We sell refinishing supplies to body shops and joiners, and want our own gravity-feed paint spray gun with a pressure regulator and gauge.
Painters hold it for hours, change colour several times a day and clean it in thinner.

1. Volume: 50,000 a year.
2. Paint: a 1.4 mm fluid tip, as our paint data sheets call for. The cup holds at least 550 ml to the brim and leaves no more than 1 ml behind with the gun held level.
3. Customers' own cups must fit, so the gun's cup joint is a male M16 x 1.5.
4. Shop air lines run at up to 10 bar and end in a female 1/4 NPS coupling, 18 threads an inch. The gun's own inlet has the matching male thread too, for use without the regulator.
5. Delivered pressure can be set from 0 to at least 3.5 bar while spraying, and is shown at the gun. The gun itself must stand 7 bar.
6. High volume, low pressure: with 3 bar at the inlet, no more than 0.7 bar at the air cap at any fan width, and no more than 350 litres of air a minute.
7. Paint flow, fan width and air volume are each set by bare hand and stay set.
8. Air starts before paint and stops after it, on every gun.
9. A full trigger pull takes no more than 30 N. A 150 N squeeze at the middle of the finger grip does no damage.
10. Empty mass with regulator is no more than 1.1 kg.
11. The gun without its regulator survives a night in thinner. Air cap, nozzle and needle come out with one spanner at most.
12. It hangs from a 6 mm peg. It need not stand.
13. The maker is a general metal and plastics manufacturer with casting, forging, press work, welding, machining, grinding, moulding, extrusion, heat treatment, painting and plating, in house or near by, and the usual catalogue suppliers.

## Design

**What the hand, the air and the thinner ask**

The gun sees 7 bar, or 10 without its regulator, and the regulator 10 bar. The worst hand load is 150 N on the trigger. Thinner reaches every seal in the gun, but not the regulator's.

**1. Lean the cup back over the hand.** 550 ml of paint at 1.2 kg/l weighs 0.66 kg. An upright cup on the paint port would hang it about 60 mm ahead of the grip's middle, a constant 0.4 N·m on the wrist. Leaned back 34.5°, the full cup's centre, 100 mm up its axis, lies within 10 mm of the grip's middle. The cup's lower cone rises 41° from square to its axis, so its low side still falls 6.5° toward the outlet.

**2. Hold the pressure with a regulator, not a throttle.** A throttle alone drops pressure only while air flows. With the trigger released, the full 10 bar would build up in the gun and burst from the cap at the next pull. So a diaphragm regulator hangs below the handle on a swivel nut, and a separate screw in the butt trims air volume. The regulator comes off before soaking.

**3. Forge the body and drill its passages.** A die-casting could core some passages, but its pores would show under chrome and could leak between channels. A 6061-T6 forging is dense. Every passage is then a straight drilling. Two channels run from the fan valve to the head: 5.8 mm for centre air, 58 mm deep, and 6.2 mm for the horns, 62 mm deep. Both are ten diameters deep.

**4. Split the air in a stack behind the nozzle.** A moulded acetal diffuser leads each channel into its own ring groove. An aluminium baffle carries the two rings forward. The stainless nozzle, screwed into the body, clamps both. The brass air cap sits on a 90° cone on the nozzle's flange, which centres it and keeps the airs apart.

**5. Size the jets for low pressure.** The 3.5 mm cap hole round the 2.4 mm tip leaves 5.1 mm², four 1 mm face holes add 3.1 mm², and the horns' two 1.5 mm and two 2 mm jets add 9.8 mm². At 0.7 bar these 18 mm² pass about 290 l/min with a discharge coefficient of 0.8. All the air first passes one 4 mm drilling of 12.6 mm². That alone would leave an estimated 1.7 bar at the cap with the fan open, and 2.6 bar with it shut, when only 8.2 mm² of jets remain. So each air is metered by itself: the centre's by four 1 mm holes in the baffle, 3.14 mm², and the horns' by one hole in the diffuser, 2.2 mm at its narrowest, 3.85 mm². Air passes these at the speed of sound. With the full 3 bar before them, 4 bar absolute, and one discharge coefficient throughout, the centre gets 4 x 3.14/8.2 = 1.53 bar absolute and the horns 4 x 3.85/9.8 = 1.57. The jets run just below the speed of sound, which adds 2 to 3%: 0.6 bar at most on the gauge.

**6. Shut the paint at the tip.** The 3 mm needle ends in a 17° taper that fits a cone behind the 1.4 mm bore. The cone is coined in a short stainless tip, pressed into the nozzle from behind against a ledge, so the needle pushes it home. At its 3.15 mm stroke the needle's point stands 2.5 mm behind the bore, which is then fully open.

**7. Put both valves on one trigger, with lost motion.** The trigger pushes the air stem from the start. Its cross-drilled pin meets the needle's collar only after a 0.73 mm gap. The needle lies 19 mm from the pivot and the air stem 46.5 mm, so the stem has moved 1.8 mm by then. At full pull the needle spring gives 35 N and the air spring 19 N: (35 x 19 + 19 x 46.5)/80 = 19 N at the finger, about 23 N with packing friction.

**8. Harden the needle pin.** With the paint knob as the stop, 150 N at 80 mm puts 150 x 80/19 = 632 N on the pin. Bending at its 4.2 mm cross hole is about 2,400 N·mm on 2.2 mm³, or nearly 1,100 MPa. Stainless 420 at 48 HRC yields near 1,300 MPa. The trigger is 1.52 mm steel, formed as a trough.

**9. Keep rubber out of the gun.** Thinner swells nitrile O-rings, so nozzle, air valve and both adjusting spindles seal on PTFE sleeves. The needle packing is a PTFE cone pushed by a 21 N spring, so it takes up its own wear. The same packing seals the air stem under a gland with 0.6 mm left for tightening. The lid seals by a nylon plug wedged into the cup's mouth.

**10. Make the settings hold themselves.** A lock ring jams the paint knob. The fan and airflow spindles are gripped by their PTFE sleeves, 0.07 mm tight.

**11. Size the regulator spring for flowing air.** The main spring has 2 mm wire, 11 mm mean diameter and five coils: 23.7 N/mm. Knob fully in and valve fully open, it is squeezed 5.9 mm, or 140 N. Less about 20 N from the poppet's spring and line air, over 299 mm² of diaphragm, that holds 4 bar. With the air off, four rubber pads under the diaphragm carry the spring on the valve seat at about 2.5 MPa. Without them it would stand on the poppet's pin, on about 4 mm² of rubber at some 30 MPa.

**Making 50,000 a year**

- Body: forged, machined, chromed. Flat-sided with one parting plane, and drafted bosses.
- Air cap: forged brass, turned, drilled, chromed. Seat and centre hole are cut in one chucking.
- Nozzle, bushes, paint knob, nipples, valve housing: turned from bar, with thread reliefs and chamfers.
- Pins, air stem, nozzle tip, spring seats: cold formed from wire.
- Trigger: blanked, formed, chromed, in one thickness.
- Cup, lid, vent plug, diffuser, bonnet, regulator knob: injection moulded, with even walls and draft.
- Regulator body and fan knob: die-cast in aluminium and zinc. The regulator body is then machined at its seats and threads.
- PTFE seals and packings: turned from rod.
- Diaphragm: compression moulded in nitrile.
- Bought: gauge, E-rings, gaskets, paint strainer, regulator O-ring, adjusting nut, M3 washer, knob screw.

**Assembly, from the inside out**

1. Screw air nipple and cup connector into the body with sealant.
2. From the front, fit packing spring, washer, then the packing in its screw.
3. Fit the air spring and the built air valve.
4. Build the fan and airflow valves, and screw them in on their gaskets.
5. Add diffuser, baffle and nozzle, then cap and ring, held together by a wire clip.
6. Pin the trigger. Slide needle, spring and paint knob in from behind.
7. Stack the regulator from its poppet up to its knob, add gauge, nipple and swivel, and couple it to the gun.
8. Fit strainer, gasket, cup and lid. Test for leaks and pattern.

**Check against the brief**

1. Volume: the processes above suit 50,000 a year. Not costed.
2. Tip 1.4 mm: met. Cup 628 ml to the brim, against 550: met. Draining: met by geometry; the ledge round the outlet, 4.5 mm wide, keeps under 0.1 ml of the 1 ml allowed.
3. M16 x 1.5 male: met.
4. 1/4 NPS male at regulator and gun: met. 10 bar: to be tested. Hoop stress in the regulator's valve tube is only a few MPa.
5. 0 to about 4 bar flowing, where 3.5 is asked, with a gauge on the outlet side: met by calculation. Gun at 7 bar: to be tested. Straight on a shop line it sees 10 bar, so it is rated for that and must be proved at 15.
6. Cap pressure: calculated at 0.6 bar or less at any fan width, but not yet shown to stay under 0.7. Just 8% more air through the metering holes than reckoned, from their size or discharge coefficient, would reach the limit. It is to be measured with these holes at their largest; if it is too high, the baffle's inner holes or the diffuser's horn inlet must be made smaller. Opening the fan lowers the centre's pressure by about 0.1 bar, as all the air still shares the 4 mm drilling, so the spray must be tried at full width. Air use of at most about 260 l/min, which is what the metering holes pass: to be tested, as the estimate is good to 20%.
7. Hand settings: all three provided; their hold is to be tested.
8. Air first: met. Stem lead is 1.8 mm nominal and an estimated 1.4 to 2.8 mm over a lot.
9. Pull about 23 N: to be tested, since packing friction is assumed. 150 N squeeze: to be tested; the pin has a margin of only 1.2.
10. About 0.95 kg of at most 1.1 kg: met.
11. Thinner: no rubber in the gun; the soak is to be tested. Cap and needle come out by hand, the nozzle with an 11 mm spanner: met.
12. Peg: met with an empty cup, through a hook mouth of about 9 mm. With a full cup, whose paint lies above the hook: to be tested. With a full cup and the regulator off: **missed**. The gun itself then weighs about 0.75 kg and tips: paint 79 mm above the hook needs the gun's centre at least 0.66 x 79/0.75 = 70 mm below, and it lies higher. A wire cradle must hold the full gun with its centre of gravity under the peg; its shape has to be worked out.
13. Maker: forging, casting, press work, machining, moulding, heat treatment and plating are all on its list: met. Winding the five springs and the cap clip is not, so a spring supplier has to be named.

Trade-offs I accept: some guns will have slightly under 3 mm of needle stroke, the trigger has free play at rest, the needle packing is reached only from the front, and the body needs many set-ups.

**To do next**

All three hold up the release, and the cradle is not yet in the model that follows:

1. Measure cap pressure and try the spray with the fan open and shut.
2. Proof-test the gun's air side.
3. Shape the cradle; try it with a full cup, regulator on and off.

design.py (build123d, millimetres) builds the pieces and their assembly, and ends with product, the parts list, where each made piece names the folder of its shop programs. Its other words: bodies: what moves as one, the first standing still; joins: how the copies of a body hold; joints: a tree, each at 0 in the pose drawn; after: joints that move first; holds_by: the pair that keeps a setting, or hand, or load; stops: copies that meet at the end of a range; followers: pushed along until they touch; springs: their two ends; order: each copy with the way it comes from, and how far; show: about six seconds of the product at work; stands: false if it is held, hung or bolted down; pushed: stays until it is moved on; bends: pressed aside as the other moves; in_place: wound, tied or threaded where it sits; yearly: how many are made in a year; spec: the ratings, loads, sizes and flows of such a product; lead: screwed in along its way. Part 1 of 3:

FILE: design.py
"""Gravity-feed paint spray gun with regulator and gauge."""
import math
from collections import namedtuple
from functools import cache

from build123d import *


# ---- Threads, hexagon bar and standard seals
Thread = namedtuple("Thread", "d pitch")
M2, M4, M6, M7, M8 = Thread(2, 0.4), Thread(4, 0.7), Thread(6, 1), Thread(7, 0.75), Thread(8, 0.75)
M10, M12, M14, M28, M36 = (Thread(d, 1) for d in (10, 12, 14, 28, 36))
M16 = Thread(16, 1.5)  # the usual M16 x 1.5 cup thread
NPS = Thread(13.36, 1.411)  # 1/4-18 NPSM hose thread: straight, it seals on a 60 degree cone
G18 = Thread(9.73, 0.907)  # G1/8 gauge thread, and ISO 7-1 R1/8 at its gauge plane
R18_GAUGE, R18_USEFUL, R18_TAPER = 4, 6.5, 1 / 16  # ISO 7-1: from the tip, and on the diameter
HEX_3_8, HEX_1_2, HEX_9_16, HEX_5_8, HEX_11_16, HEX_13_16 = 9.525, 12.7, 14.287, 15.875, 17.462, 20.637
RELIEF = {0.75: 1.3, 1: 2, 1.411: 2.5, 1.5: 2.5}  # width of a thread's relief, by pitch
CLIPS = {4: (9, 0.7), 5: (11, 0.7)}  # DIN 6799: outside and thickness, by groove
Ring = namedtuple("Ring", "bore outside thick")
GASKET_T, UNDER_COLLAR = 1, 0.4  # a fitting's gasket, and the room that it has to settle
PORT_GASKET, SEAT_GASKET, CUP_GASKET = Ring(12.2, 15, GASKET_T), Ring(10.2, 13.5, GASKET_T), Ring(10, 14, 1.5)
SEAL_TIGHT, SEAL_SLIDES = 0.1, 0.07  # how tight a PTFE sleeve is where it is pressed, and where it slides
EDGE = 0.4  # usual chamfer
Knurl = namedtuple("Knurl", "d start end pitch pattern")
KNURL_DEPTH, KNURL_LEANS = 0.35, {"straight": [0], "diamond": [30, -30]}  # DIN 82
POINT = math.tan(math.radians(31))  # height of a 118 degree drill point per mm of radius

# A hole is a list of steps, each to its depth below the mouth.
Step = namedtuple("Step", "kind d depth pitch", defaults=[0])
def drilled(d, depth): return Step("drill", d, depth)
def flat(d, depth): return Step("flat", d, depth)
def reamed(d, depth): return Step("ream", d, depth)
def tapped(thread, depth): return Step("tap", thread.d, depth, thread.pitch)
def sunk(d, angle): return Step("sink", d, d / 2 / math.tan(math.radians(angle / 2)))
REAM_STOCK, REAM_PAST = 0.2, 1  # a reamed hole is drilled so much smaller and deeper


def slant(degrees):
    """The direction that leans back from upright by this angle."""
    return Vector(math.sin(math.radians(degrees)), 0, math.cos(math.radians(degrees)))


# ---- Body: the needle lies along x, and the head's face at x = 0
HALF, HOOK_HALF, BARREL_D = 9, 4, 35
CUP_LEAN, GRIP_LEAN = 34.5, 10.5
SIDEWAYS = (0, 1, 0)
FRONT = Plane((0, 0, 0), SIDEWAYS, (-1, 0, 0))  # each port's face, with z pointing out of the body
REAR = Plane((83.5, 0, 0), SIDEWAYS, (1, 0, 0))
VALVE = Plane((51, 0, -27.5), (0, 0, 1), (-1, 0, 0))
FAN = Plane((62.5, -12.5, -13), (1, 0, 0), (0, -1, 0))
BUTT = Plane((79, 0, -129.5), SIDEWAYS, (0, 0, -1))
INLET = Plane((96.5, 0, -134), SIDEWAYS, -slant(-GRIP_LEAN))
PAINT = Plane((21.5, 0, 22), SIDEWAYS, slant(CUP_LEAN))
BOSSES = [(REAR, 14, 16), (VALVE, 16.5, 16), (BUTT, 16, 3), (INLET, 16.5, 8), (PAINT, 20, 18)]  # face, diameter, length
PIVOT, PIN_D, PIVOT_HALF, BOSS_DRAFT = (43.5, 19), 6, 9.3, 5
PIVOT_FACE, PIVOT_FAR = (Plane((PIVOT[0], side * PIVOT_HALF, PIVOT[1]), (1, 0, 0), (0, side, 0)) for side in (-1, 1))
SIDE_BOSSES = [(PIVOT_FACE, 10, PIVOT_HALF), (PIVOT_FAR, 10, PIVOT_HALF), (FAN, 17, 7)]
BARREL = [(0, 0, BARREL_D), (10, 0, BARREL_D), (30, -3.5, 28), (54, -3.5, 28)]  # x, height of the centre, diameter
FLANK_FROM, FLANK_TO = 3, 30  # the hollow flanks run from the full barrel to the flat sides
# Outlines: x and z of a corner at the parting, how far its rounding reaches, and how it shifts toward the flat side.
FRAME = [(16, 10, 1, 1, -3), (34, 11, 4, 0, -2), (52, 14, 6, -1, -3.5), (67, 7.5, 8, 0, -4), (81.5, 6, 2, -1.5, -5), (86, -19.5, 3, -1.5, -1),
         (107, -22, 1, -1, -1), (113.5, -37.5, 2, -2, 1.2), (88, -43, 12.5, -2.5, 2.2), (105, -129, 1.5, -4, 1), (70, -129, 1.5, 6.5, 1),
         (71.5, -107, 10, 4.5, 0), (64, -90, 10, 5, 2.5), (44, -89, 2, 17, 3), (44, -86, 2, 17, 1.3), (65.5, -81, 9, 3, -2),
         (66, -62, 10, 3, 0), (60.5, -35, 2, 3.5, 5), (51.5, -35, 1, 1, 5), (51.5, -17, 5, 1, 3), (16, -10, 1, 1, 1.5)]
HOOK = [(27, 7, 1, 1, 1), (30.5, 17, 2, 1.2, -0.6), (50, 29, 12, 0.4, -1.2), (70.5, 34, 8, -0.8, -1.3), (77, 19, 3, -1.3, 0.4), (72, 15.5, 2, 0.4, 1.3),
        (66.5, 27, 4, 0.6, 1.1), (59, 23.5, 4, -0.8, 0.9), (55, 17.5, 3, -1.3, -0.4), (68, 7, 1, -2.5, 0)]
WINDOW_FRONT = 34.2  # the needle pin's forward stop, behind the trigger
WINDOW = [(WINDOW_FRONT, -7, 3, -0.8, -1.3), (WINDOW_FRONT, 7.5, 3, -0.8, 1.3), (49, 7.5, 4, 1, 1.3), (53, -7, 3, 1.6, -1.3)]
INDEX, INDEX_H = [(55.5, 3.5), (62, -10), (72, 0.5)], 0.8  # the raised pointer beside the fan knob
ROLL = [(0, 0), (0.42, 0.2), (0.74, 0.46), (0.92, 0.73), (1, 1)]  # an edge's shift over the half thickness
WINDOW_ROLL = [(0, 0), (0.5, 0.42), (1, 1)]
FRONT_RIBS = [(68.1, -98.5), (70.2, -105), (71, -111.5), (70.7, -118), (70.3, -124.5)]
BACK_RIBS, BACK_RIB_PITCH, BACK_RIB_FIRST, BACK_LEAN, RIB_R = 11, 6.5, Vector(91.3, 0, -59.5), 11, 1.4
# Passages
CHAMBER, SEAL_BORE, PACKING_FLOOR, NEEDLE_HOLE = 20, 10, 32, 3.8
CHANNEL_Z, CENTRE_Y, CENTRE_D, HORN_Y, HORN_D, PEG_Z, PEG_D, PEG_H = -12, -3.4, 5.8, 3.7, 6.2, 12, 3, 2.5  # no drilling is deeper than 10 d
FAN_FLOOR, AIR_FLOOR, SEAT_D, VALVE_BORE = 12, 48, 4.5, 10
THROTTLE_D, THROTTLE_FLOOR, THROTTLE_SEAT = 11, 70, 9.8
LINK = Plane((FAN.origin.X, -3, -18.5), (1, 0, 0), (0, -math.cos(math.radians(42)), math.sin(math.radians(42))))
FEED = Plane(PAINT.origin, SIDEWAYS, slant(15))
CROSSING = Plane(INLET.offset(-4.5).origin, SIDEWAYS, -slant(-GRIP_LEAN - 22))
SPOT_FACES = [(face.offset(2), [flat(d + 0.5, 2)]) for face, d, _ in BOSSES]
BODY_HOLES = {
    "nozzle port": (FRONT, [tapped(M12, 9), drilled(11, 10.5), reamed(SEAL_BORE, 14.5), flat(SEAL_BORE - REAM_STOCK, CHAMBER),
                            tapped(M8, CHAMBER + 6.2), flat(7.2, PACKING_FLOOR), drilled(NEEDLE_HOLE, WINDOW_FRONT + 1)]),
    "centre air channel": (FRONT.shift_origin((0, CENTRE_Y, CHANNEL_Z)), [drilled(CENTRE_D, FAN.origin.X - 4.5)]),
    "horn air channel": (FRONT.shift_origin((0, HORN_Y, CHANNEL_Z)), [drilled(HORN_D, FAN.origin.X - 0.5)]),
    "peg hole": (FRONT.shift_origin((0, 0, PEG_Z)), [drilled(PEG_D + 0.2, PEG_H + 0.5)]),
    "air valve port": (VALVE, [tapped(M12, 8.5), drilled(11, 14.5), reamed(VALVE_BORE, 34), flat(7.5, AIR_FLOOR)]),
    "fluid knob port": (REAR, [tapped(M10, 16), drilled(9, 34)]),
    "fan port": (FAN, [tapped(M12, 7.4), flat(11, FAN_FLOOR), drilled(SEAT_D, FAN_FLOOR + 4.5)]),
    "pivot hole": (PIVOT_FACE, [reamed(PIN_D, 2 * PIVOT_HALF + 0.5)]),
    "airflow port": (BUTT, [tapped(M12, 9), drilled(THROTTLE_D, THROTTLE_FLOOR), drilled(THROTTLE_SEAT, 98)]),
    "air inlet": (INLET, [tapped(M12, 9), drilled(11, 11)]),
    "inlet to airflow port": (CROSSING, [drilled(6, 30)]),
    "paint port": (PAINT, [tapped(M14, 8.5), flat(13, 10)]),
    "paint feed": (FEED, [drilled(5.5, 20)]),
    "valve to fan port": (LINK.offset(3), [drilled(4, 11)]),
}

# ---- Head: heights run forward from the body's face
DIFFUSER_D, DIFFUSER_H, DIFFUSER_GROOVE, INNER_GROOVE, OUTER_GROOVE = 35, 5, 2.5, (14.6, 19.4), (23.6, 31)  # grooves
CENTRE_INLET, HORN_INLET = 4.4, 2.3  # the horns' inlet meters their air
BAFFLE_TOP, BAFFLE_HOLES = 12, [(8.3, 4, 1), (13.7, 8, 2.5)]  # radius, count, diameter; the inner ones meter the centre air
BAFFLE_BORE = [flat(19, 1.5), drilled(12.2, 8)]
NOZZLE_THREAD, NOZZLE_TAIL, SPIGOT_D = -7.5, -14, 8.1
FLANGE_D, FLANGE_TOP, SEAT_Z, NOZZLE_AF, NOZZLE_HEX_TOP, NOSE_D, NOSE_Z, TIP_D = 21, 17, 15.8, 11, 22, 10, 25, 2.4
ORIFICE, TIP_SHANK, TIP_BACK, TIP_LEDGE, NOSE_END, NOSE_END_D, FLANGE_HOLES = 1.4, 4.55, 24, 25, 28, 6.1, (7.6, 6, 1.8)
TIP_TIGHT = 0.08  # the headed tip's press fit, which keeps the air out of the paint
NOZZLE_BORE, TIP_SOCKET = [flat(6, TIP_LEDGE - NOZZLE_TAIL)], [reamed(TIP_SHANK - TIP_TIGHT, NOSE_END - TIP_LEDGE + 0.5)]
CAP_FACE, CAP_D, CAP_FLANGE_D, CAP_SHOULDER, CAP_BAND, CAP_DRAFT, CAP_TURN = 31, 32.4, 34.8, 18.3, 22.5, 2, 10
CAP_RIDGE, CAP_EAVES, HORN_FOOT, HORN_TOP, HORN_W, HORN_GAP, HORN_LEAN = 6, 23, 32.5, 42.5, 8, 16, 10
CAP_BORE = [drilled(18, 10), drilled(3.5, 17)]
HORN_R, HORN_BORE, JET_ANGLE, JETS = 12.5, [drilled(3, 24)], 60, [(35.5, 1.5), (40, 2)]  # height and diameter of each jet
FACE_HOLES, FACE_HOLE_D = (3.3, 5.2), 1
RING_D, RING_FROM, RING_TO, RING_THREAD = 40, 5, 20.5, 8
RING_KNURL = Knurl(RING_D, 8.5, 16.5, 1.6, "diamond")
CLIP_WIRE, CLIP_Z, CLIP_ARC = 1.2, 21.5, 345  # the wire ring that keeps cap and ring together
CLIP_D, CLIP_GROOVE = CAP_D, CLIP_WIRE + 0.1

# ---- Needle and trigger
NEEDLE_D, NEEDLE_TIP_D, TAPER, STROKE = 3, 1.2, 6, 3.15  # its tip is flush with the nozzle's face
COLLAR_X, COLLAR_D, COLLAR_L = 41.7, 6.5, 10.5
COLLAR_BORE, COLLAR_SEAT, TAIL_D, TIGHT_BORE = 3.175, 3.2, 3.8, 2.97  # the collar is pressed up to the tail's shoulder
PACKING_D, PACKING_NOSE, PACKING_L, PACKING_ANGLE, PACKING_BACK = 5.2, 3.9, 3.8, 20, 25.8
PACKING_CONE = (PACKING_D - PACKING_NOSE) / 2 / math.tan(math.radians(PACKING_ANGLE))
WASHER_T, PACKING_HEAD, PACKING_STUD, PACKING_KEY = 0.5, 2.5, 5, 4
PACKING_SOCKET, PACKING_HOLE = [drilled(PACKING_KEY, 3)], [drilled(3.3, 8)]
FLUID_FROM, FLUID_HEAD, FLUID_TOP, FLUID_D, LOCK_H = -11.5, 12, 23, 14, 6.5
FLUID_KNURL, LOCK_KNURL = Knurl(FLUID_D, FLUID_HEAD + 0.8, FLUID_TOP - 0.8, 1, "straight"), Knurl(FLUID_D, 0.8, LOCK_H - 0.8, 1.2, "diamond")
FLUID_BORE = [flat(7, 24), flat(TAIL_D + 0.3, 31)]  # spring seat and needle stop
NEEDLE_TAIL = REAR.origin.X + FLUID_FROM + FLUID_BORE[1].depth - STROKE
SHEET, TRIGGER_HALF, BLADE_HALF, WEB_X, TRIGGER_BEND, SLACK, PULL = 1.52, 11.02, 7.5, 25, 3.5, -2.5, 11.5
WEB = [(WEB_X, 32, 0), (WEB_X, -31, 40), (26.5, -43, 30), (24, -68.5, 16), (2, -78, 0)]  # x, z, radius of the finger face
TRIGGER_PLAN = [(TRIGGER_HALF, 32, 0), (TRIGGER_HALF, -28, 16), (BLADE_HALF, -45, 32), (BLADE_HALF, -90, 0)]  # y, z, radius
TRIGGER_SIDE = [(39.2, 27, 5.5), (51, 23.5, 5.5), (35, -31, 10), (33, -45, 20), (30.5, -71, 14), (9, -78.5, 1), (7, -73, 0.5),
                (20, -60, 0.5), (20, -22, 0.5), (28, -21, 2), (31.5, -10, 3), (30, -5, 3)]  # x, z, radius
DRIVE, DRIVE_HOLE, PIN_PLAY = (38, 0.25), 4.2, 0.05  # the needle pin
PIN_HEAD_D, PIN_HEAD_H, PIN_CLIP, PIN_GRIP, PIN_L = 9.5, 2.2, 5, 22.3, 24.5

# ---- Air valve, its inside
HOUSING_HEX, HOUSING_STUD, HOUSING_NECK, HOUSING_L, HOUSING_PORT, HOUSING_LAND = 5, 7, 15, 20, 11, 16
STEM_PACKING = 8  # depth of the packing's floor
HOUSING_FRONT = [tapped(M8, 5.7), flat(7.2, 7.2), flat(PACKING_D + 0.1, STEM_PACKING), drilled(3.1, 13.5)]
HOUSING_SEAT, HOUSING_PORT_D = 6.5, 4
HOUSING_BACK = [sunk(HOUSING_SEAT, 90), drilled(5.5, 12)]
GLAND_HEX, GLAND_STUD, TAKE_UP, STEM_D = 4, 4.6, 0.6, 3
GLAND_NOSE = TAKE_UP + STEM_PACKING - PACKING_L + PACKING_CONE
POPPET_D, POPPET_NOSE, POPPET_SHOULDER, POPPET_L = 8, 0.7, 3, 7  # from the housing's end
AIR_STROKE, STEM_GROOVE = 9.25, 2.5
STEM_TAIL, STEM_TIP = AIR_STROKE + HOUSING_L - AIR_FLOOR, VALVE.origin.X + HOUSING_L - WEB_X - SHEET

# ---- Fan and airflow valves, their insides
SPINDLE_D, SPINDLE_CLIP, SPINDLE_SEAL_L, POCKET_D, POCKET_L = 5.6, 4, 3.5, 7.5, 3.7  # the seal lies in a pocket at the bush's inner end
FAN_STUD, FAN_HEX, FAN_SLEEVE, FAN_TRAVEL = 6.2, 4.5, 6, 2.25
FAN_BORE = [tapped(M7, 7.1), drilled(6.2, 13)]
FAN_THREAD, FAN_FLAT_FROM, FAN_STEM_TOP, FAN_FLAT, FAN_STEM_HOLE = 2.5, 8.7, 11.5, 2.8, [tapped(M4, 6.2), drilled(3.3, 8.3)]
FAN_KNOB_FROM, FAN_KNOB_TOP, FAN_KNOB_D, FAN_FACE_D, FAN_FLUTES, SCREW_HEAD_D, FAN_SOCKET = 2.5, 14.5, 24, 15.5, 16, 7.5, 9
FLOW_HEX, FLOW_STUD, FLOW_SLEEVE, FLOW_TRAVEL = 5, 7.5, 12.5, 3
FLOW_BORE = [tapped(M7, 8.8), drilled(6.2, 18.5)]
FLOW_THREAD, FLOW_HEAD, FLOW_TOP, FLOW_D, FLOW_END = 0.5, 10, 16.5, 12, -23
FLOW_KNURL = Knurl(FLOW_D, FLOW_HEAD + 0.6, FLOW_TOP - 0.6, 1, "straight")
ROD_D, ROD_HEAD_D, ROD_SOCKET = 3, 10.3, [reamed(TIGHT_BORE, 6)]
ROD_SEAT = THROTTLE_FLOOR + (THROTTLE_D - THROTTLE_SEAT) / 2 * POINT - FLOW_TRAVEL  # where the rod's cone is as wide as its seat

# ---- Cup: heights run up from the paint port
CONNECTOR_HEX, CONNECTOR_STUD, CONNECTOR_THREAD, CONNECTOR_TOP, CONNECTOR_BORE = 6, 7, 15.5, 18.5, 9
FILTER_FLANGE = flat(11, 1)
ADAPTOR_Z, ADAPTOR_D, NECK_Z, LEDGE_Z = 6.5, 20, 10, 21.5  # it goes home on the gasket, clear of the connector's hexagon
ADAPTOR_BORE = [flat(M16.d + 0.5, 2.2), tapped(M16, 11.2), flat(14.5, CONNECTOR_TOP + CUP_GASKET.thick - ADAPTOR_Z), drilled(CUP_GASKET.bore, 16)]
NECK_D, NECK_TOP, SHOULDER_Z, SHOULDER_D, RIM_Z, RIM_D, CUP_WALL, OUTLET_D = 25, 28, 54, 85, 158.5, 89, 1.8, 11
MOUTH_D, MOUTH_L, MOUTH_ANGLE, PLUG_TIGHT, LID_GAP = 86.6, 4, 10, 0.1, 1.5  # the lid's plug wedges into this cone; the gap lets it draw further
LID_D, LID_H, LID_WALL, LID_RIBS, LID_Z = 96.5, 20.5, 2.2, 16, RIM_Z + LID_GAP
LID_PITCH, LID_TURNS, LID_THREAD, LID_PLAY, THREAD_Z, RIM_FROM = 4, 1.97, 0.95, 0.25, RIM_Z - 10, RIM_Z - 19
CREST, FLANK = 0.6, 0.5  # the thread's crest width and flank slope
VENT_D, VENT_HEAD_D, VENT_HOLE, VENT_TOP, VENT_L, VENT_SPIGOT, VENT_TUBE = 10, 15, 1.5, 7, 10, 4.5, 7
VENT_ANGLE, VENT_GAP = 4, 1.2  # the plug holds itself in this taper; the gap lets it go further
VENT_INLET = Pos(3, 0, VENT_TOP - VENT_L)  # the hole in the drip well's floor, out of line with the plug's

# ---- Regulator: z along its knob, x along the air's way toward the hose
NIPPLE_HEX, NIPPLE_STUD, NIPPLE_TOP, NIPPLE_SEAT = 6.5, 7.5, 17, 10.5
NIPPLE_BORE = [sunk(NIPPLE_SEAT, 60), drilled(7, 26)]
NUT_FROM, NUT_LIP, NUT_TO, SWIVEL_NOSE, SWIVEL_END, SWIVEL_KEY = 11, 22, 25.5, 15, 36.6, 5  # along the gun's inlet
NUT_BORE = [tapped(NPS, 8), flat(12, NUT_LIP - NUT_FROM), drilled(10.1, 15)]
REG_AT = 51.5
REG = Plane(INLET.offset(REG_AT).origin, INLET.z_dir, slant(90 - GRIP_LEAN))
ARM, ARM_W, REG_D, REG_BASE_D, REG_BASE, REG_TOP, GAUGE_BOSS, GAUGE_BOSS_D = 20.5, 18, 32.5, 26, -9.5, 23.5, 20.5, 15
LEDGE, TUBE_TOP, TUBE_D, WELL_D, WELL_FLOOR, BRIDGE = 12.5, 7, 14, 22, -7, 8
HOSE = Plane((ARM, 0, 0), (0, 1, 0), (1, 0, 0))
OUTLET = Plane((-ARM, 0, 0), (0, 1, 0), (-1, 0, 0))
GAUGE = Plane((0, -GAUGE_BOSS, 0), (0, 0, 1), (0, -1, 0))
REG_BORE = [tapped(M28, 9.5), flat(27, REG_TOP - LEDGE), flat(WELL_D, REG_TOP - TUBE_TOP)]
REG_HOLES = {
    "poppet bore": (Plane.XY.offset(TUBE_TOP), [tapped(M10, 6.5), flat(9, TUBE_TOP - WELL_FLOOR)]),
    "hose port": (HOSE, [tapped(M12, 8.5), flat(11, 10)]),
    "inlet passage": (HOSE.shift_origin((ARM, 0, -2)), [drilled(4.5, 18)]),
    "outlet port": (OUTLET, [tapped(G18, 9), flat(8.8, 11.5)]),  # Rp1/8
    "gauge port": (GAUGE, [tapped(G18, 9.5), flat(8.8, 12.5)]),
}
REG_SEAT_HEX, REG_SEAT_STUD, REG_SEAT_BORE, REG_SEAT_MOUTH, REG_LIFT, REG_RISE = 4, 5.5, 5, 6.25, 1.2, 0.8
REG_HEAD_D, REG_HEAD_Z, REG_HEAD_T, REG_PIN_D, REG_RING = 7.2, -1, 1.75, 3, 1.5
RIM_T, SQUEEZED, WEB_T, HUB_D, FOLD, RELIEF_D = 1.5, 1.2, 0.8, 5.1, 0.9, 1.3  # diaphragm
PAD_D, PAD_BORE, PAD_GAP = 12.5, 5.5, 3  # the diaphragm's four stop pads, and the air's way between them
POPPET_DROP = 2.1  # room under the poppet, which stays off the floor when the pads land
SLIP_RING, BUTTON_D = Ring(WELL_D + 0.2, 26.6, 1), 4.1

PLATE_D, SPRING_SEAT_D, PLATE_T, PLATE_SPIGOT_D, PLATE_H, PLATE_SOCKET, PLATE_Z = 17, 13.5, 1.5, 8.6, 4.5, 2.5, 14  # spring seats
BONNET_D, BONNET_CEILING, BONNET_TOP, BONNET_WALL, BONNET_AF, BONNET_FLANGE = 24, 43.5, 51.5, 2.8, 30, 3
BONNET_FOOT, BONNET_THREAD = LEDGE + SQUEEZED + SLIP_RING.thick, REG_TOP - 7.5
BONNET_BOSS, BONNET_RIB, BONNET_WINDOW, NUT_AF, NUT_H = 16, 7, (10.5, 2), 10, 5.2  # for an ISO 4032 M6 nut
SCREW_TIP, SCREW_THREAD, SCREW_HEAD_Z, SCREW_HEAD, REG_CLIP, REG_TRAVEL = 38.5, 44.5, 58.5, (9, 4), 4, 7
KNOB_FROM, KNOB_TOP, KNOB_D, KNOB_WALL, KNOB_RIBS = 35, 64.5, 29, 2, 12
GAUGE_D, GAUGE_DEPTH, GAUGE_NECK, GAUGE_REST, GAUGE_SWEEP = 44, 22, 4, 135, 270

DIAL_Z, DIAL_SCREWS = GAUGE_NECK + GAUGE_DEPTH - 6, [(-4, -13), (4, -13)]
DIAL_HOLES = [(Plane((x, y, DIAL_Z)), [tapped(M2, 5)]) for x, y in DIAL_SCREWS]

# ---- Springs: wire, outside, active coils, free and fitted length
Spring = namedtuple("Spring", "wire outer coils free fitted")
NEEDLE_SPRING = Spring(1, 6.5, 26, 58, REAR.origin.X + FLUID_FROM + FLUID_BORE[0].depth - COLLAR_X - COLLAR_L)
PACKING_SPRING = Spring(0.8, 5.4, 3, 7.4, PACKING_FLOOR - PACKING_BACK - WASHER_T)
AIR_SPRING = Spring(0.8, 7, 13, 32, AIR_FLOOR - HOUSING_L - POPPET_SHOULDER)
POPPET_SPRING = Spring(0.5, 5.5, 4, 9, REG_HEAD_Z - WELL_FLOOR)
MAIN_SPRING = Spring(2, 13, 5, 24.1, SCREW_TIP + PLATE_SOCKET - PLATE_Z - 2 * PLATE_T)

FLOOR = round(INLET.offset(REG_AT + ARM + NIPPLE_TOP).origin.Z - 1.1, 1)  # the hose nipple's end is lowest


# ---- Features: each works on the piece that is being built, about its z axis
def turned(*corners, mode=Mode.ADD):
    """Revolves the half section with these (diameter, z) corners."""
    revolve(Face(Wire.make_polygon([(d / 2, 0, z) for d, z in corners])), Axis.Z, mode=mode)


def shank(d, z0, z1, c0=0, c1=0, mode=Mode.ADD):
    """A cylinder from z0 up to z1, chamfered by c0 and c1."""
    corners = [(0, z0), (d - 2 * c0, z0), (d, z0 + c0), (d, z1 - c1), (d - 2 * c1, z1), (0, z1)]
    turned(*dict.fromkeys(corners), mode=mode)


def groove(d, middle, width):
    turned((d, middle - width / 2), (99, middle - width / 2), (99, middle + width / 2), (d, middle + width / 2), mode=Mode.SUBTRACT)


def clip_groove(d, face):
    """The groove for an E-ring that lies under this face."""
    width = CLIPS[d][1] + 0.1
    groove(d, face - width / 2, width)


def stud(thread, shoulder, tip):
    """A male thread with its relief at the shoulder and its chamfer at the tip."""
    way, root = math.copysign(1, tip - shoulder), thread.d - 1.4 * thread.pitch
    start = shoulder + way * RELIEF[thread.pitch]
    turned((0, shoulder), (root, shoulder), (root, start), (thread.d, start), (thread.d, tip - way * 0.7 * thread.pitch), (root, tip), (0, tip))


def gasket_stud(thread, tip):
    """A male thread under a hexagon that bears on a gasket, with a collar that centres this."""
    shank(thread.d, UNDER_COLLAR, GASKET_T)
    stud(thread, UNDER_COLLAR, tip)


def hexagon(across, z0, z1):
    """A length of hexagon bar with its corners chamfered."""
    with BuildPart() as bar:
        with BuildSketch(Plane.XY.offset(z0)):
            RegularPolygon(across / 2, 6, major_radius=False)
        extrude(amount=z1 - z0)
        drop = 0.05 * across
        turned((0, z0), (0.99 * across, z0), (1.16 * across, z0 + drop), (1.16 * across, z1 - drop), (0.99 * across, z1), (0, z1), mode=Mode.INTERSECT)
    add(bar.part)


def knurled(blank, knurl):
    """The turned blank with its knurl rolled in."""
    side, length = KNURL_DEPTH * math.sqrt(2), knurl.end - knurl.start
    with BuildPart() as piece:
        add(blank)
        for lean in KNURL_LEANS[knurl.pattern]:
            with Locations(top(knurl.start + length / 2)), PolarLocations(knurl.d / 2, round(math.pi * knurl.d * slant(lean).Z / knurl.pitch)):
                Box(side, side, length / slant(lean).Z + 1, rotation=(lean, 0, 45), mode=Mode.SUBTRACT)
    return piece.part


def make_seal(bore, d, tip, back):
    """A PTFE sleeve, which thinner doesn't swell, squeezed between a spigot and its seat. Its tip leads it into the seat."""
    with BuildPart() as seal:
        turned((bore, back), (d, back), (d, tip + 0.8), (d - 0.5, tip), (bore, tip))
    return seal.part


def room_of(steps):
    with BuildPart() as room:
        for kind, d, depth, _ in steps:
            if kind == "sink":
                turned((0, 0), (d, 0), (0, -depth))
            else:
                shank(d, -depth, 0)
            if kind == "ream":
                d, depth = round(d - REAM_STOCK, 1), depth + REAM_PAST
            if kind in ("drill", "ream"):
                turned((0, 0), (d, 0), (d, -depth), (0, -depth - d / 2 * POINT))
    return room.part


def holes(*many):
    """Cuts holes, each given as the plane of its mouth and its steps."""
    add([mouth * room_of(steps) for mouth, steps in many], mode=Mode.SUBTRACT)


def hole(mouth, steps): holes((mouth, steps))
def top(z): return Plane.XY.offset(z)
def bottom(z): return Plane((0, 0, z), (1, 0, 0), (0, 0, -1))


def circle_of(radius, count):
    """Places on a pitch circle, clear of the x axis."""
    return [(radius * math.cos(a), radius * math.sin(a)) for a in (math.pi * (2 * k + 1) / count for k in range(count))]


def slab(corners, half, roll=ROLL):
    """A plate about y = 0 whose edges roll from the outline at the parting to its flat sides."""
    def outline(height, share):
        points = [Vector(x + share * dx, height * half, z + share * dz) for x, z, _, dx, dz in corners]
        bends = [[p + (q - p).normalized() * min(c[2], 0.48 * (q - p).length) for q in (before, after)]
                 for c, before, p, after in zip(corners, points[-1:] + points, points, points[1:] + points)]
        return Wire([edge for p, (a, b), (following, _) in zip(points, bends, bends[1:] + bends) for edge in (Edge.make_bezier(a, p, b), Edge.make_line(b, following))])
    side = Solid.make_loft([outline(*level) for level in roll])
    return side.fuse(side.mirror(Plane.XZ))


def rounded_line(corners):
    """An open line through (u, v, radius) corners."""
    return FilletPolyline(*[c[:2] for c in corners], radius=[c[2] for c in corners[1:-1]], mode=Mode.PRIVATE)


# ---- Body
def rib_groove(*arc):
    path = Edge.make_three_point_arc(*[(x, y, 0) for x, y in arc])
    return Solid.sweep(Face(Wire.make_circle(RIB_R, Plane(path @ 0, z_dir=path % 0))), Wire([path]))


@cache
def make_body_forging():
    with BuildPart() as body:
        add(Solid.make_loft([Wire.make_circle(d / 2, Plane((x, 0, z), SIDEWAYS, (1, 0, 0))) for x, z, d in BARREL], ruled=True))
        with BuildSketch(Plane.XY):  # the hollow flanks
            with BuildLine():
                flank = TangentArc((FLANK_TO, HALF), (FLANK_FROM - 2, BARREL_D / 2 + 1.3), tangent=(-1, 0))
                Polyline(flank @ 1, (60, BARREL_D), (60, HALF), flank @ 0)
            make_face()
            mirror(about=Plane.XZ)
        extrude(amount=BARREL_D, both=True, mode=Mode.SUBTRACT)
        add([slab(FRAME, HALF), slab(HOOK, HOOK_HALF)])
        add([Solid.make_cylinder(d / 2, length, face.offset(-length)) for face, d, length in BOSSES])
        add([Solid.make_cone(d / 2 + length * math.tan(math.radians(BOSS_DRAFT)), d / 2, length, face.offset(-length)) for face, d, length in SIDE_BOSSES])
        with BuildSketch(Plane.XZ.offset(HALF - 0.5)):
            Polygon(*INDEX, align=None)
            fillet(vertices(), 1)
        extrude(amount=INDEX_H + 0.5, taper=15)
        add(slab(WINDOW, HALF + 0.3, WINDOW_ROLL), mode=Mode.SUBTRACT)
        front = rib_groove((-0.9, 3.2), (2.5, 8), (10, 10.5))
        back = rib_groove((1.2, 3.5), (-0.9, 8), (-5, 10.5))
        grooves = [Pos(x, 0, z) * front for x, z in FRONT_RIBS]
        grooves += [Pos(BACK_RIB_FIRST - slant(-BACK_LEAN) * BACK_RIB_PITCH * k) * Rot(0, -BACK_LEAN, 0) * back for k in range(BACK_RIBS)]
        add(grooves + [g.mirror(Plane.XZ) for g in grooves], mode=Mode.SUBTRACT)
    return body.part


def make_body():
    with BuildPart() as body:
        add(make_body_forging())
        holes(*SPOT_FACES)
        holes(*BODY_HOLES.values())
    return body.part


# ---- Head
CENTRE_AIR, HORN_AIR, PEG = (FRONT.to_local_coords(BODY_HOLES[name][0].origin) for name in ("centre air channel", "horn air channel", "peg hole"))


def diffuser_inlets():
    with BuildPart() as inlets:
        with BuildSketch():
            SlotCenterPoint(CENTRE_AIR * 0.9, CENTRE_AIR, CENTRE_INLET)
            with Locations(HORN_AIR * 1.09):
                Circle(HORN_INLET / 2)
        extrude(amount=DIFFUSER_H - 1.5, taper=1)
    return inlets.part


def make_diffuser():
    """Leads one air channel to the baffle's inner holes and the other to its outer ones."""
    with BuildPart() as diffuser:
        shank(DIFFUSER_D, 0, DIFFUSER_H, EDGE, EDGE)
        shank(M12.d + 0.2, 0, DIFFUSER_H, mode=Mode.SUBTRACT)
        with BuildSketch(top(DIFFUSER_H)):
            Circle(OUTER_GROOVE[1] / 2)
            Circle(OUTER_GROOVE[0] / 2, mode=Mode.SUBTRACT)
            with Locations(CENTRE_AIR):
                Circle(CENTRE_INLET / 2 + 2.1, mode=Mode.SUBTRACT)  # the bridge over the centre air
            Circle(INNER_GROOVE[1] / 2)
            Circle(INNER_GROOVE[0] / 2, mode=Mode.SUBTRACT)
        extrude(amount=-DIFFUSER_GROOVE, mode=Mode.SUBTRACT)
        add(diffuser_inlets(), mode=Mode.SUBTRACT)
        with BuildSketch():
            with Locations(PEG):
                Circle(PEG_D / 2)
        extrude(amount=-PEG_H, taper=2)
    return diffuser.part


def make_baffle():
    with BuildPart() as baffle:
        shank(M36.d, DIFFUSER_H, BAFFLE_TOP, 0.7, 0.7)
        hole(top(BAFFLE_TOP), BAFFLE_BORE)
        for radius, count, d in BAFFLE_HOLES:
            with Locations(*circle_of(radius, count)):
                Hole(d / 2, BAFFLE_TOP)
    return baffle.part


def make_nozzle():
    with BuildPart() as nozzle:
        shank(SPIGOT_D, NOZZLE_TAIL, NOZZLE_THREAD, 0.3)
        stud(M12, RELIEF[M12.pitch], NOZZLE_THREAD)
        shank(M12.d, RELIEF[M12.pitch], BAFFLE_TOP)
        shank(FLANGE_D, BAFFLE_TOP, FLANGE_TOP, 0.2, FLANGE_TOP - SEAT_Z)
        with BuildSketch(top(FLANGE_TOP)):
            RegularPolygon(NOZZLE_AF / 2, 6, major_radius=False)
        extrude(amount=NOZZLE_HEX_TOP - FLANGE_TOP)
        turned((0, NOZZLE_HEX_TOP), (NOSE_D, NOZZLE_HEX_TOP), (NOSE_D, NOSE_Z), (NOSE_END_D, NOSE_END), (0, NOSE_END))
        hole(bottom(NOZZLE_TAIL), NOZZLE_BORE)
        hole(top(NOSE_END), TIP_SOCKET)
        radius, count, d = FLANGE_HOLES
        with Locations(*circle_of(radius, count)):
            Hole(d / 2, FLANGE_TOP)
    return nozzle.part


def on_taper(d): return (d, CAP_FACE - TAPER * (d - NEEDLE_TIP_D) / (NEEDLE_D - NEEDLE_TIP_D))


TIP_SECTION = [(0, on_taper(ORIFICE)[1]), on_taper(ORIFICE), on_taper(2), (3.3, NOSE_END - 1), (3.4, TIP_BACK), (5.5, TIP_BACK), (5.5, TIP_LEDGE), (TIP_SHANK, TIP_LEDGE),
               (TIP_SHANK, NOSE_END), (TIP_D, CAP_FACE - 1), (TIP_D, CAP_FACE), (0, CAP_FACE)]


def make_nozzle_tip():
    """Its seat has the needle's taper. It is pressed in from behind, so that the needle holds it against its ledge."""
    # No cutter reaches a seat so small and deep, so it is coined in a piece of its own
    with BuildPart() as tip:
        turned(*TIP_SECTION)
        shank(ORIFICE, TIP_BACK, CAP_FACE, mode=Mode.SUBTRACT)
    return tip.part


def make_nozzle_seal():
    """It is squeezed between the nozzle's spigot and the body's reamed bore, however far the nozzle goes in."""
    return make_seal(SPIGOT_D - SEAL_TIGHT, SEAL_BORE + SEAL_TIGHT, NOZZLE_TAIL, NOZZLE_THREAD)


def horn_face(z): return HORN_GAP / 2 + max(z - HORN_FOOT, 0) * math.tan(math.radians(HORN_LEAN))


def jets():
    """Mouth and steps of the jets in both horns."""
    for side in (1, -1):
        for z, d in JETS:
            x = horn_face(z)
            yield Plane((side * x, 0, z), SIDEWAYS, slant(-side * JET_ANGLE)).offset(0.5), [drilled(d, (HORN_R - x) / slant(JET_ANGLE).X + 0.5)]


def make_cap_forging(stock=0):
    """The part of the cap that stands out of its ring; stock lies on the face between the horns."""
    def narrowed(z): return CAP_D - 2 * (z - CAP_BAND) * math.tan(math.radians(CAP_DRAFT))
    with BuildPart() as cap:
        turned((0, CAP_SHOULDER), (CAP_D, CAP_SHOULDER), (CAP_D, CAP_BAND), (narrowed(HORN_TOP - 1), HORN_TOP - 1), (narrowed(HORN_TOP) - 2, HORN_TOP), (0, HORN_TOP))
        with BuildSketch(Plane.YZ):  # the sloping cheeks and the horns' width
            side = [(CAP_D / 2 + 1, 0), (CAP_D / 2 + 1, CAP_EAVES - 0.8), (CAP_RIDGE, CAP_FACE - 0.5), (HORN_W / 2, CAP_FACE + 0.5), (HORN_W / 2 - 0.7, HORN_TOP - 0.8), (HORN_W / 2 - 1.7, HORN_TOP + 0.2)]
            Polygon(*side, *[(-y, z) for y, z in side[::-1]], align=None)
        extrude(amount=CAP_D, both=True, mode=Mode.INTERSECT)
        with BuildSketch(Plane.XZ):  # the gap between the horns
            gap = [(horn_face(z), z) for z in (CAP_FACE + stock, HORN_FOOT, HORN_TOP + 1)]
            Polygon(*gap, *[(-x, z) for x, z in gap[::-1]], align=None)
        extrude(amount=CAP_D, both=True, mode=Mode.SUBTRACT)
    return cap.part


def make_air_cap():
    with BuildPart() as cap:
        add(make_cap_forging())
        shank(CAP_FLANGE_D, SEAT_Z, CAP_SHOULDER, EDGE)
        groove(CLIP_D - CLIP_WIRE, CLIP_Z, CLIP_GROOVE)
        hole(bottom(SEAT_Z), [sunk(FLANGE_D, 90), *CAP_BORE])
        for side in (1, -1):
            hole(bottom(SEAT_Z).shift_origin((side * HORN_R, 0, SEAT_Z)), HORN_BORE)
            with Locations(*[(side * x, 0, CAP_FACE) for x in FACE_HOLES]):
                Hole(FACE_HOLE_D / 2, 4)
        holes(*jets())
    return cap.part


def make_cap_clip():
    with BuildPart() as clip:
        with BuildSketch(Plane.XZ), Locations((CLIP_D / 2, 0)):
            Circle(CLIP_WIRE / 2)
        revolve(axis=Axis.Z, revolution_arc=CLIP_ARC)
    return clip.part


RING_BORE = [tapped(M36, RING_THREAD), flat(35, CAP_SHOULDER - RING_FROM), flat(CAP_D + 0.3, RING_TO - RING_FROM)]


def make_cap_ring():
    with BuildPart() as ring:
        turned((0, RING_FROM), (RING_D - 2, RING_FROM), (RING_D - 1, RING_FROM + 0.5), (RING_D - 1, RING_KNURL.start - 0.5), (RING_D, RING_KNURL.start),
               (RING_D, RING_KNURL.end), (RING_D - 1, RING_KNURL.end + 0.5), (RING_D - 1, RING_TO - 1.5), (RING_D - 3.5, RING_TO), (0, RING_TO))
        hole(bottom(RING_FROM), RING_BORE)
    return ring.part


# ---- Needle
def make_needle():
    shoulder = -COLLAR_X - COLLAR_L
    with BuildPart() as needle:
        shank(TAIL_D, -NEEDLE_TAIL, shoulder, EDGE)
        turned((0, shoulder), (COLLAR_SEAT, shoulder), (COLLAR_SEAT, -COLLAR_X - 1), (NEEDLE_D, -COLLAR_X), (0, -COLLAR_X))
        turned((0, -COLLAR_X), (NEEDLE_D, -COLLAR_X), on_taper(NEEDLE_D), on_taper(NEEDLE_TIP_D), (0, CAP_FACE))
    return needle.part


def make_collar():
    with BuildPart() as collar:
        shank(COLLAR_D, 0, COLLAR_L, 0.2, 0.2)
        Hole(COLLAR_BORE / 2, COLLAR_L)
    return collar.part


def make_packing():
    """Pushed into a cone, it closes on the needle or the valve's stem as it wears. Origin: its flat back."""
    with BuildPart() as packing:
        turned((0, 0), (PACKING_D, 0), (PACKING_D, PACKING_L - PACKING_CONE), (PACKING_NOSE, PACKING_L), (0, PACKING_L))
        Hole(TIGHT_BORE / 2, PACKING_L)
    return packing.part


def packing_seat(mouth, back, hole):
    """The corners of the cone for a packing whose back lies at this height, from its mouth to the hole."""
    def z(d): return back + PACKING_L - PACKING_CONE * (d - PACKING_NOSE) / (PACKING_D - PACKING_NOSE)
    wide = PACKING_D + 0.1
    return [(wide, mouth), (wide, z(wide)), (hole, z(hole))] if mouth < z(wide) else [(PACKING_D, mouth), (hole, z(hole))]


PACKING_SEAT = packing_seat(-PACKING_STUD, CHAMBER - PACKING_BACK, PACKING_HOLE[0].d)


def make_packing_screw():
    """It holds the packing next to the paint; washer and spring lie behind, on the dry side."""
    with BuildPart() as screw:
        shank(9.3, 0, PACKING_HEAD, 0, EDGE)
        stud(M8, 0, -PACKING_STUD)
        hole(top(PACKING_HEAD), PACKING_SOCKET + PACKING_HOLE)
        turned((0, -PACKING_STUD), *PACKING_SEAT, (0, PACKING_SEAT[-1][1]), mode=Mode.SUBTRACT)
        with BuildSketch():
            RegularPolygon(PACKING_KEY / 2, 6, major_radius=False)
        extrude(amount=PACKING_HEAD, mode=Mode.SUBTRACT)
    return screw.part

def make_fluid_knob():
    with BuildPart() as knob:
        stud(M10, FLUID_HEAD, FLUID_FROM)
        shank(FLUID_D, FLUID_HEAD, FLUID_TOP, 0.8, 0.8)
        hole(bottom(FLUID_FROM), FLUID_BORE)
    return knob.part


LOCK_BORE = [tapped(M10, LOCK_H + 2), drilled(9, LOCK_H + 4)]


def make_lock_ring():
    with BuildPart() as ring:
        shank(FLUID_D, 0, LOCK_H, 0.8, 0.8)
        hole(top(LOCK_H), LOCK_BORE)
    return ring.part


def make_spring(spring):
    with BuildPart() as coil:
        shank(spring.outer, 0, spring.fitted)
        Hole(spring.outer / 2 - spring.wire, spring.fitted)
    return coil.part

# ---- Trigger, in the body's coordinates
def trough(inset):
    """All that lies behind the trigger's outer skin, or behind a skin so much further in."""
    web, side = (Wire(rounded_line(line).edges()) for line in (WEB, TRIGGER_PLAN))
    if inset:
        web, side = web.offset_2d(inset, side=Side.LEFT, closed=False), side.offset_2d(inset, side=Side.RIGHT, closed=False)
    with BuildPart() as form:
        with BuildSketch(Plane.XZ):
            with BuildLine():
                add(web)
                upper, lower = sorted((web @ 0, web @ 1), key=lambda p: -p.Y)
                Polyline(lower, (lower.X, -88), (60, -88), (60, upper.Y), upper)
            make_face()
        extrude(amount=2 * TRIGGER_HALF, both=True)
        with BuildSketch(Plane.YZ):
            with BuildLine():
                add(side)
                mirror(about=Plane.YZ)
                for end in (side @ 0, side @ 1):
                    Line(end, (-end.X, end.Y))
            make_face()
        extrude(amount=70, mode=Mode.INTERSECT)
        fillet([e for e in form.edges() if abs(e.center().Y) > 1 and e.center().X < 40 and -80 < e.center().Z < 30 and abs((e % 0.5).X) < 0.99], TRIGGER_BEND - inset)
    return form.part


TRIGGER_HOLES = [(at, PIN_D + 0.1) for at in (PIVOT, DRIVE)]


def make_trigger():
    outside, inside = trough(0), trough(SHEET)
    with BuildPart() as trigger:
        add(outside)
        add(inside, mode=Mode.SUBTRACT)
        with BuildSketch(Plane.XZ):
            with BuildLine():
                FilletPolyline(*[c[:2] for c in TRIGGER_SIDE], radius=[c[2] for c in TRIGGER_SIDE], close=True)
            make_face()
            for at, d in TRIGGER_HOLES:
                with Locations(at):
                    Circle(d / 2, mode=Mode.SUBTRACT)
        extrude(amount=2 * TRIGGER_HALF, both=True, mode=Mode.INTERSECT)
    return trigger.part


def pin_face(at): return Plane((at[0], -TRIGGER_HALF, at[1]), (1, 0, 0), (0, -1, 0))


def make_pin():
    """A dome-headed trigger pin, grooved for its E-ring."""
    with BuildPart() as pin:
        with BuildSketch(Plane.XZ):
            with BuildLine():
                dome = TangentArc((0, PIN_HEAD_H), (PIN_HEAD_D / 2, 0.7), tangent=(1, 0))
                Polyline(dome @ 1, (PIN_HEAD_D / 2, 0), (0, 0), dome @ 0)
            make_face()
        revolve(axis=Axis.Z)
        shank(PIN_D - PIN_PLAY, -PIN_L, 0, EDGE)
        clip_groove(PIN_CLIP, -PIN_GRIP)
    return pin.part


def make_needle_pin():
    """It turns in the trigger, so that its cross hole stays in line with the needle."""
    with BuildPart() as pin:
        add(make_pin())
        with Locations(Plane.YZ.shift_origin((0, 0, -TRIGGER_HALF))):
            Hole(DRIVE_HOLE / 2, PIN_D)
    return pin.part


# ---- Air valve
def make_valve_housing():
    with BuildPart() as housing:
        hexagon(HEX_9_16, GASKET_T, HOUSING_HEX)
        gasket_stud(M12, -HOUSING_STUD)
        shank(8.5, -HOUSING_NECK, -HOUSING_STUD)
        shank(VALVE_BORE - 0.1, -HOUSING_LAND, -HOUSING_NECK)
        shank(SPIGOT_D, -HOUSING_L, -HOUSING_LAND, 0.3)
        hole(top(HOUSING_HEX), HOUSING_FRONT)
        hole(bottom(-HOUSING_L), HOUSING_BACK)
        with Locations(Plane.XZ.shift_origin((0, 0, -HOUSING_PORT))):
            Hole(HOUSING_PORT_D / 2, VALVE_BORE)
    return housing.part


def make_housing_seal():
    """It keeps the air from passing round the housing; the air holds it against the housing's land."""
    return make_seal(SPIGOT_D - SEAL_TIGHT, VALVE_BORE + SEAL_SLIDES, -HOUSING_L, -HOUSING_LAND)


GLAND_HOLE = [drilled(STEM_D + 0.2, GLAND_HEX + GLAND_NOSE + 0.5)]
GLAND_SEAT = packing_seat(-GLAND_NOSE, -TAKE_UP - STEM_PACKING, GLAND_HOLE[0].d)


def make_gland():
    """It bears on the packing, and its hexagon stands clear of the housing, so that it can be nipped up."""
    with BuildPart() as gland:
        hexagon(HEX_3_8, 0, GLAND_HEX)
        stud(M8, 0, -GLAND_STUD)
        shank(M8.d - 1.4 * M8.pitch, -GLAND_NOSE, -GLAND_STUD, 0.2)
        hole(top(GLAND_HEX), GLAND_HOLE)
        turned((0, -GLAND_NOSE), *GLAND_SEAT, (0, GLAND_SEAT[-1][1]), mode=Mode.SUBTRACT)
    return gland.part


def make_valve_stem():
    """Its tail ends the trigger's pull on the floor of the valve's bore; its groove anchors the poppet."""
    with BuildPart() as stem:
        shank(STEM_D, STEM_TAIL, STEM_TIP, 0.2, 0.9)
        groove(STEM_GROOVE, -POPPET_SHOULDER, 1.4)
    return stem.part


def make_poppet():
    with BuildPart() as poppet:
        cone = (POPPET_D - HOUSING_SEAT) / 2
        turned((0, POPPET_NOSE), (HOUSING_SEAT - 2 * POPPET_NOSE, POPPET_NOSE), (POPPET_D, -cone), (POPPET_D - 0.1, -POPPET_SHOULDER),
               (5.2, -POPPET_SHOULDER), (5, -POPPET_L), (0, -POPPET_L))
        add(make_valve_stem(), mode=Mode.SUBTRACT)
    return poppet.part


# ---- Fan valve
def make_spindle_seal():
    """Origin: its tip, which the air holds on the pocket's floor. Its grip on the spindle keeps the setting."""
    return make_seal(SPINDLE_D - SEAL_SLIDES, POCKET_D + SEAL_TIGHT, 0, SPINDLE_SEAL_L)


def seal_pocket(mouth):
    """The corners of a spindle seal's pocket, from its mouth at this height to its floor."""
    return [(POCKET_D + 0.4, mouth), (POCKET_D, mouth + EDGE), (POCKET_D, mouth + POCKET_L), (SPINDLE_D, mouth + POCKET_L)]


def make_fan_bush():
    with BuildPart() as bush:
        hexagon(HEX_9_16, GASKET_T, FAN_HEX)
        gasket_stud(M12, -FAN_STUD)
        shank(10, FAN_HEX, FAN_SLEEVE, 0, EDGE)
        hole(top(FAN_SLEEVE), FAN_BORE)
        turned((SPINDLE_D, -FAN_STUD), *seal_pocket(-FAN_STUD), mode=Mode.SUBTRACT)
    return bush.part


def make_fan_stem():
    seat = FAN_TRAVEL - FAN_FLOOR
    with BuildPart() as stem:
        shank(M7.d, FAN_THREAD, FAN_STEM_TOP, (M7.d - SPINDLE_D) / 2, 0.3)
        shank(SPINDLE_D, seat - 1, FAN_THREAD, (SPINDLE_D - SEAT_D) / 2 + 1)
        clip_groove(SPINDLE_CLIP, -FAN_STUD)
        hole(top(FAN_STEM_TOP), FAN_STEM_HOLE)
        with Locations(top(FAN_FLAT_FROM)), PolarLocations(FAN_FLAT, 2, 90):
            Box(2, M7.d, 5, align=(Align.MIN, Align.CENTER, Align.MIN), mode=Mode.SUBTRACT)
    return stem.part


def make_fan_knob():
    skirt = FAN_KNOB_FROM + 2.5
    with BuildPart() as knob:
        turned((20, FAN_KNOB_FROM), (FAN_KNOB_D, FAN_KNOB_FROM), (FAN_KNOB_D - 0.4, skirt), (FAN_FACE_D + 1.5, FAN_KNOB_TOP - 0.8), (FAN_FACE_D, FAN_KNOB_TOP),
               (SCREW_HEAD_D + 0.3, FAN_KNOB_TOP), (4.3, FAN_KNOB_TOP - (SCREW_HEAD_D - 4) / 2), (4.3, FAN_SOCKET), (14, FAN_SOCKET), (18, skirt + 1))
        with BuildSketch(top(FAN_SOCKET)):  # the socket for the stem's flats
            Circle(M7.d / 2 + 0.1)
            Rectangle(2 * M7.d, 2 * FAN_FLAT + 0.15, mode=Mode.INTERSECT)
        extrude(amount=FAN_STEM_TOP - FAN_SOCKET, mode=Mode.SUBTRACT)
        low, high = Vector(FAN_KNOB_D / 2 + 1.2, 0, skirt - 1), Vector(FAN_FACE_D / 2 + 0.5, 0, FAN_KNOB_TOP + 1)
        with PolarLocations(0, FAN_FLUTES):
            add(Solid.make_cylinder(1.4, (high - low).length, Plane(low, z_dir=high - low)), mode=Mode.SUBTRACT)
    return knob.part


def make_knob_screw():
    """ISO 7046 M4 x 8, countersunk with a cross recess."""
    with BuildPart() as screw:
        shank(M4.d, -8, 0, EDGE)
        turned((0, 0), (SCREW_HEAD_D, 0), (SCREW_HEAD_D, -0.15), (M4.d, -0.15 - (SCREW_HEAD_D - M4.d) / 2), (0, -2))
        for plane in (Plane.XZ, Plane.YZ):
            with BuildSketch(plane):
                Polygon((-2.2, 0), (-0.6, -2.2), (0.6, -2.2), (2.2, 0), align=None)
            extrude(amount=0.45, both=True, mode=Mode.SUBTRACT)
    return screw.part


# ---- Airflow valve
def make_airflow_bush():
    with BuildPart() as bush:
        hexagon(HEX_9_16, GASKET_T, FLOW_HEX)
        gasket_stud(M12, -FLOW_STUD)
        shank(M12.d - 1.4 * M12.pitch, -FLOW_SLEEVE, -FLOW_STUD, 0.3)
        hole(top(FLOW_HEX), FLOW_BORE)
        turned((SPINDLE_D, -FLOW_SLEEVE), *seal_pocket(-FLOW_SLEEVE), mode=Mode.SUBTRACT)
    return bush.part


def make_airflow_screw():
    with BuildPart() as screw:
        shank(FLOW_D, FLOW_HEAD, FLOW_TOP, 0.6, 0.6)
        shank(M7.d, FLOW_THREAD, FLOW_HEAD, (M7.d - SPINDLE_D) / 2)
        shank(SPINDLE_D, FLOW_END, FLOW_THREAD, 0.6)
        clip_groove(SPINDLE_CLIP, -FLOW_SLEEVE)
        hole(bottom(FLOW_END), ROD_SOCKET)
    return screw.part


def make_airflow_rod():
    with BuildPart() as rod:
        rim = -ROD_SEAT + (ROD_HEAD_D - THROTTLE_SEAT) / 2
        shank(ROD_D, rim, FLOW_END + ROD_SOCKET[0].depth, 0, 0.3)
        shank(ROD_HEAD_D, rim - 1.2, rim + 0.9, 1.2, 0.3)
    return rod.part


# ---- Cup
CONNECTOR_HOLE = [drilled(CONNECTOR_BORE, CONNECTOR_TOP + CONNECTOR_STUD + 0.5), FILTER_FLANGE]


def make_connector():
    with BuildPart() as connector:
        hexagon(HEX_11_16, 0, CONNECTOR_HEX)
        stud(M14, 0, -CONNECTOR_STUD)
        stud(M16, CONNECTOR_HEX, CONNECTOR_THREAD)
        shank(M16.d - 1.4 * M16.pitch, CONNECTOR_THREAD, CONNECTOR_TOP, 0, 0.2)
        hole(top(CONNECTOR_TOP), CONNECTOR_HOLE)
    return connector.part


def make_adaptor():
    with BuildPart() as adaptor:
        hexagon(HEX_13_16, ADAPTOR_Z, NECK_Z)
        shank(ADAPTOR_D, NECK_Z, LEDGE_Z)
        groove(ADAPTOR_D - 1.4, NECK_Z + 1.25, 2.5)  # the plastic's anchor
        hole(bottom(ADAPTOR_Z), ADAPTOR_BORE)
    return adaptor.part


def lid_thread(d, depth, z):
    """The coarse lid thread, standing out from the diameter d."""
    root, way = d / 2 - math.copysign(0.3, depth), Helix(LID_PITCH, LID_PITCH * LID_TURNS, d / 2, (0, 0, z), mode=Mode.PRIVATE)
    foot = CREST / 2 + FLANK * (abs(depth) + 0.3)
    section = Face(Wire.make_polygon([(root, 0, z - foot), (d / 2 + depth, 0, z - CREST / 2), (d / 2 + depth, 0, z + CREST / 2), (root, 0, z + foot)]))
    return Solid.sweep(section, Wire(way.edges()), is_frenet=True)


def mouth_d(depth): return MOUTH_D - 2 * depth * math.tan(math.radians(MOUTH_ANGLE))
def well_d(depth): return VENT_D - 2 * depth * math.tan(math.radians(VENT_ANGLE))
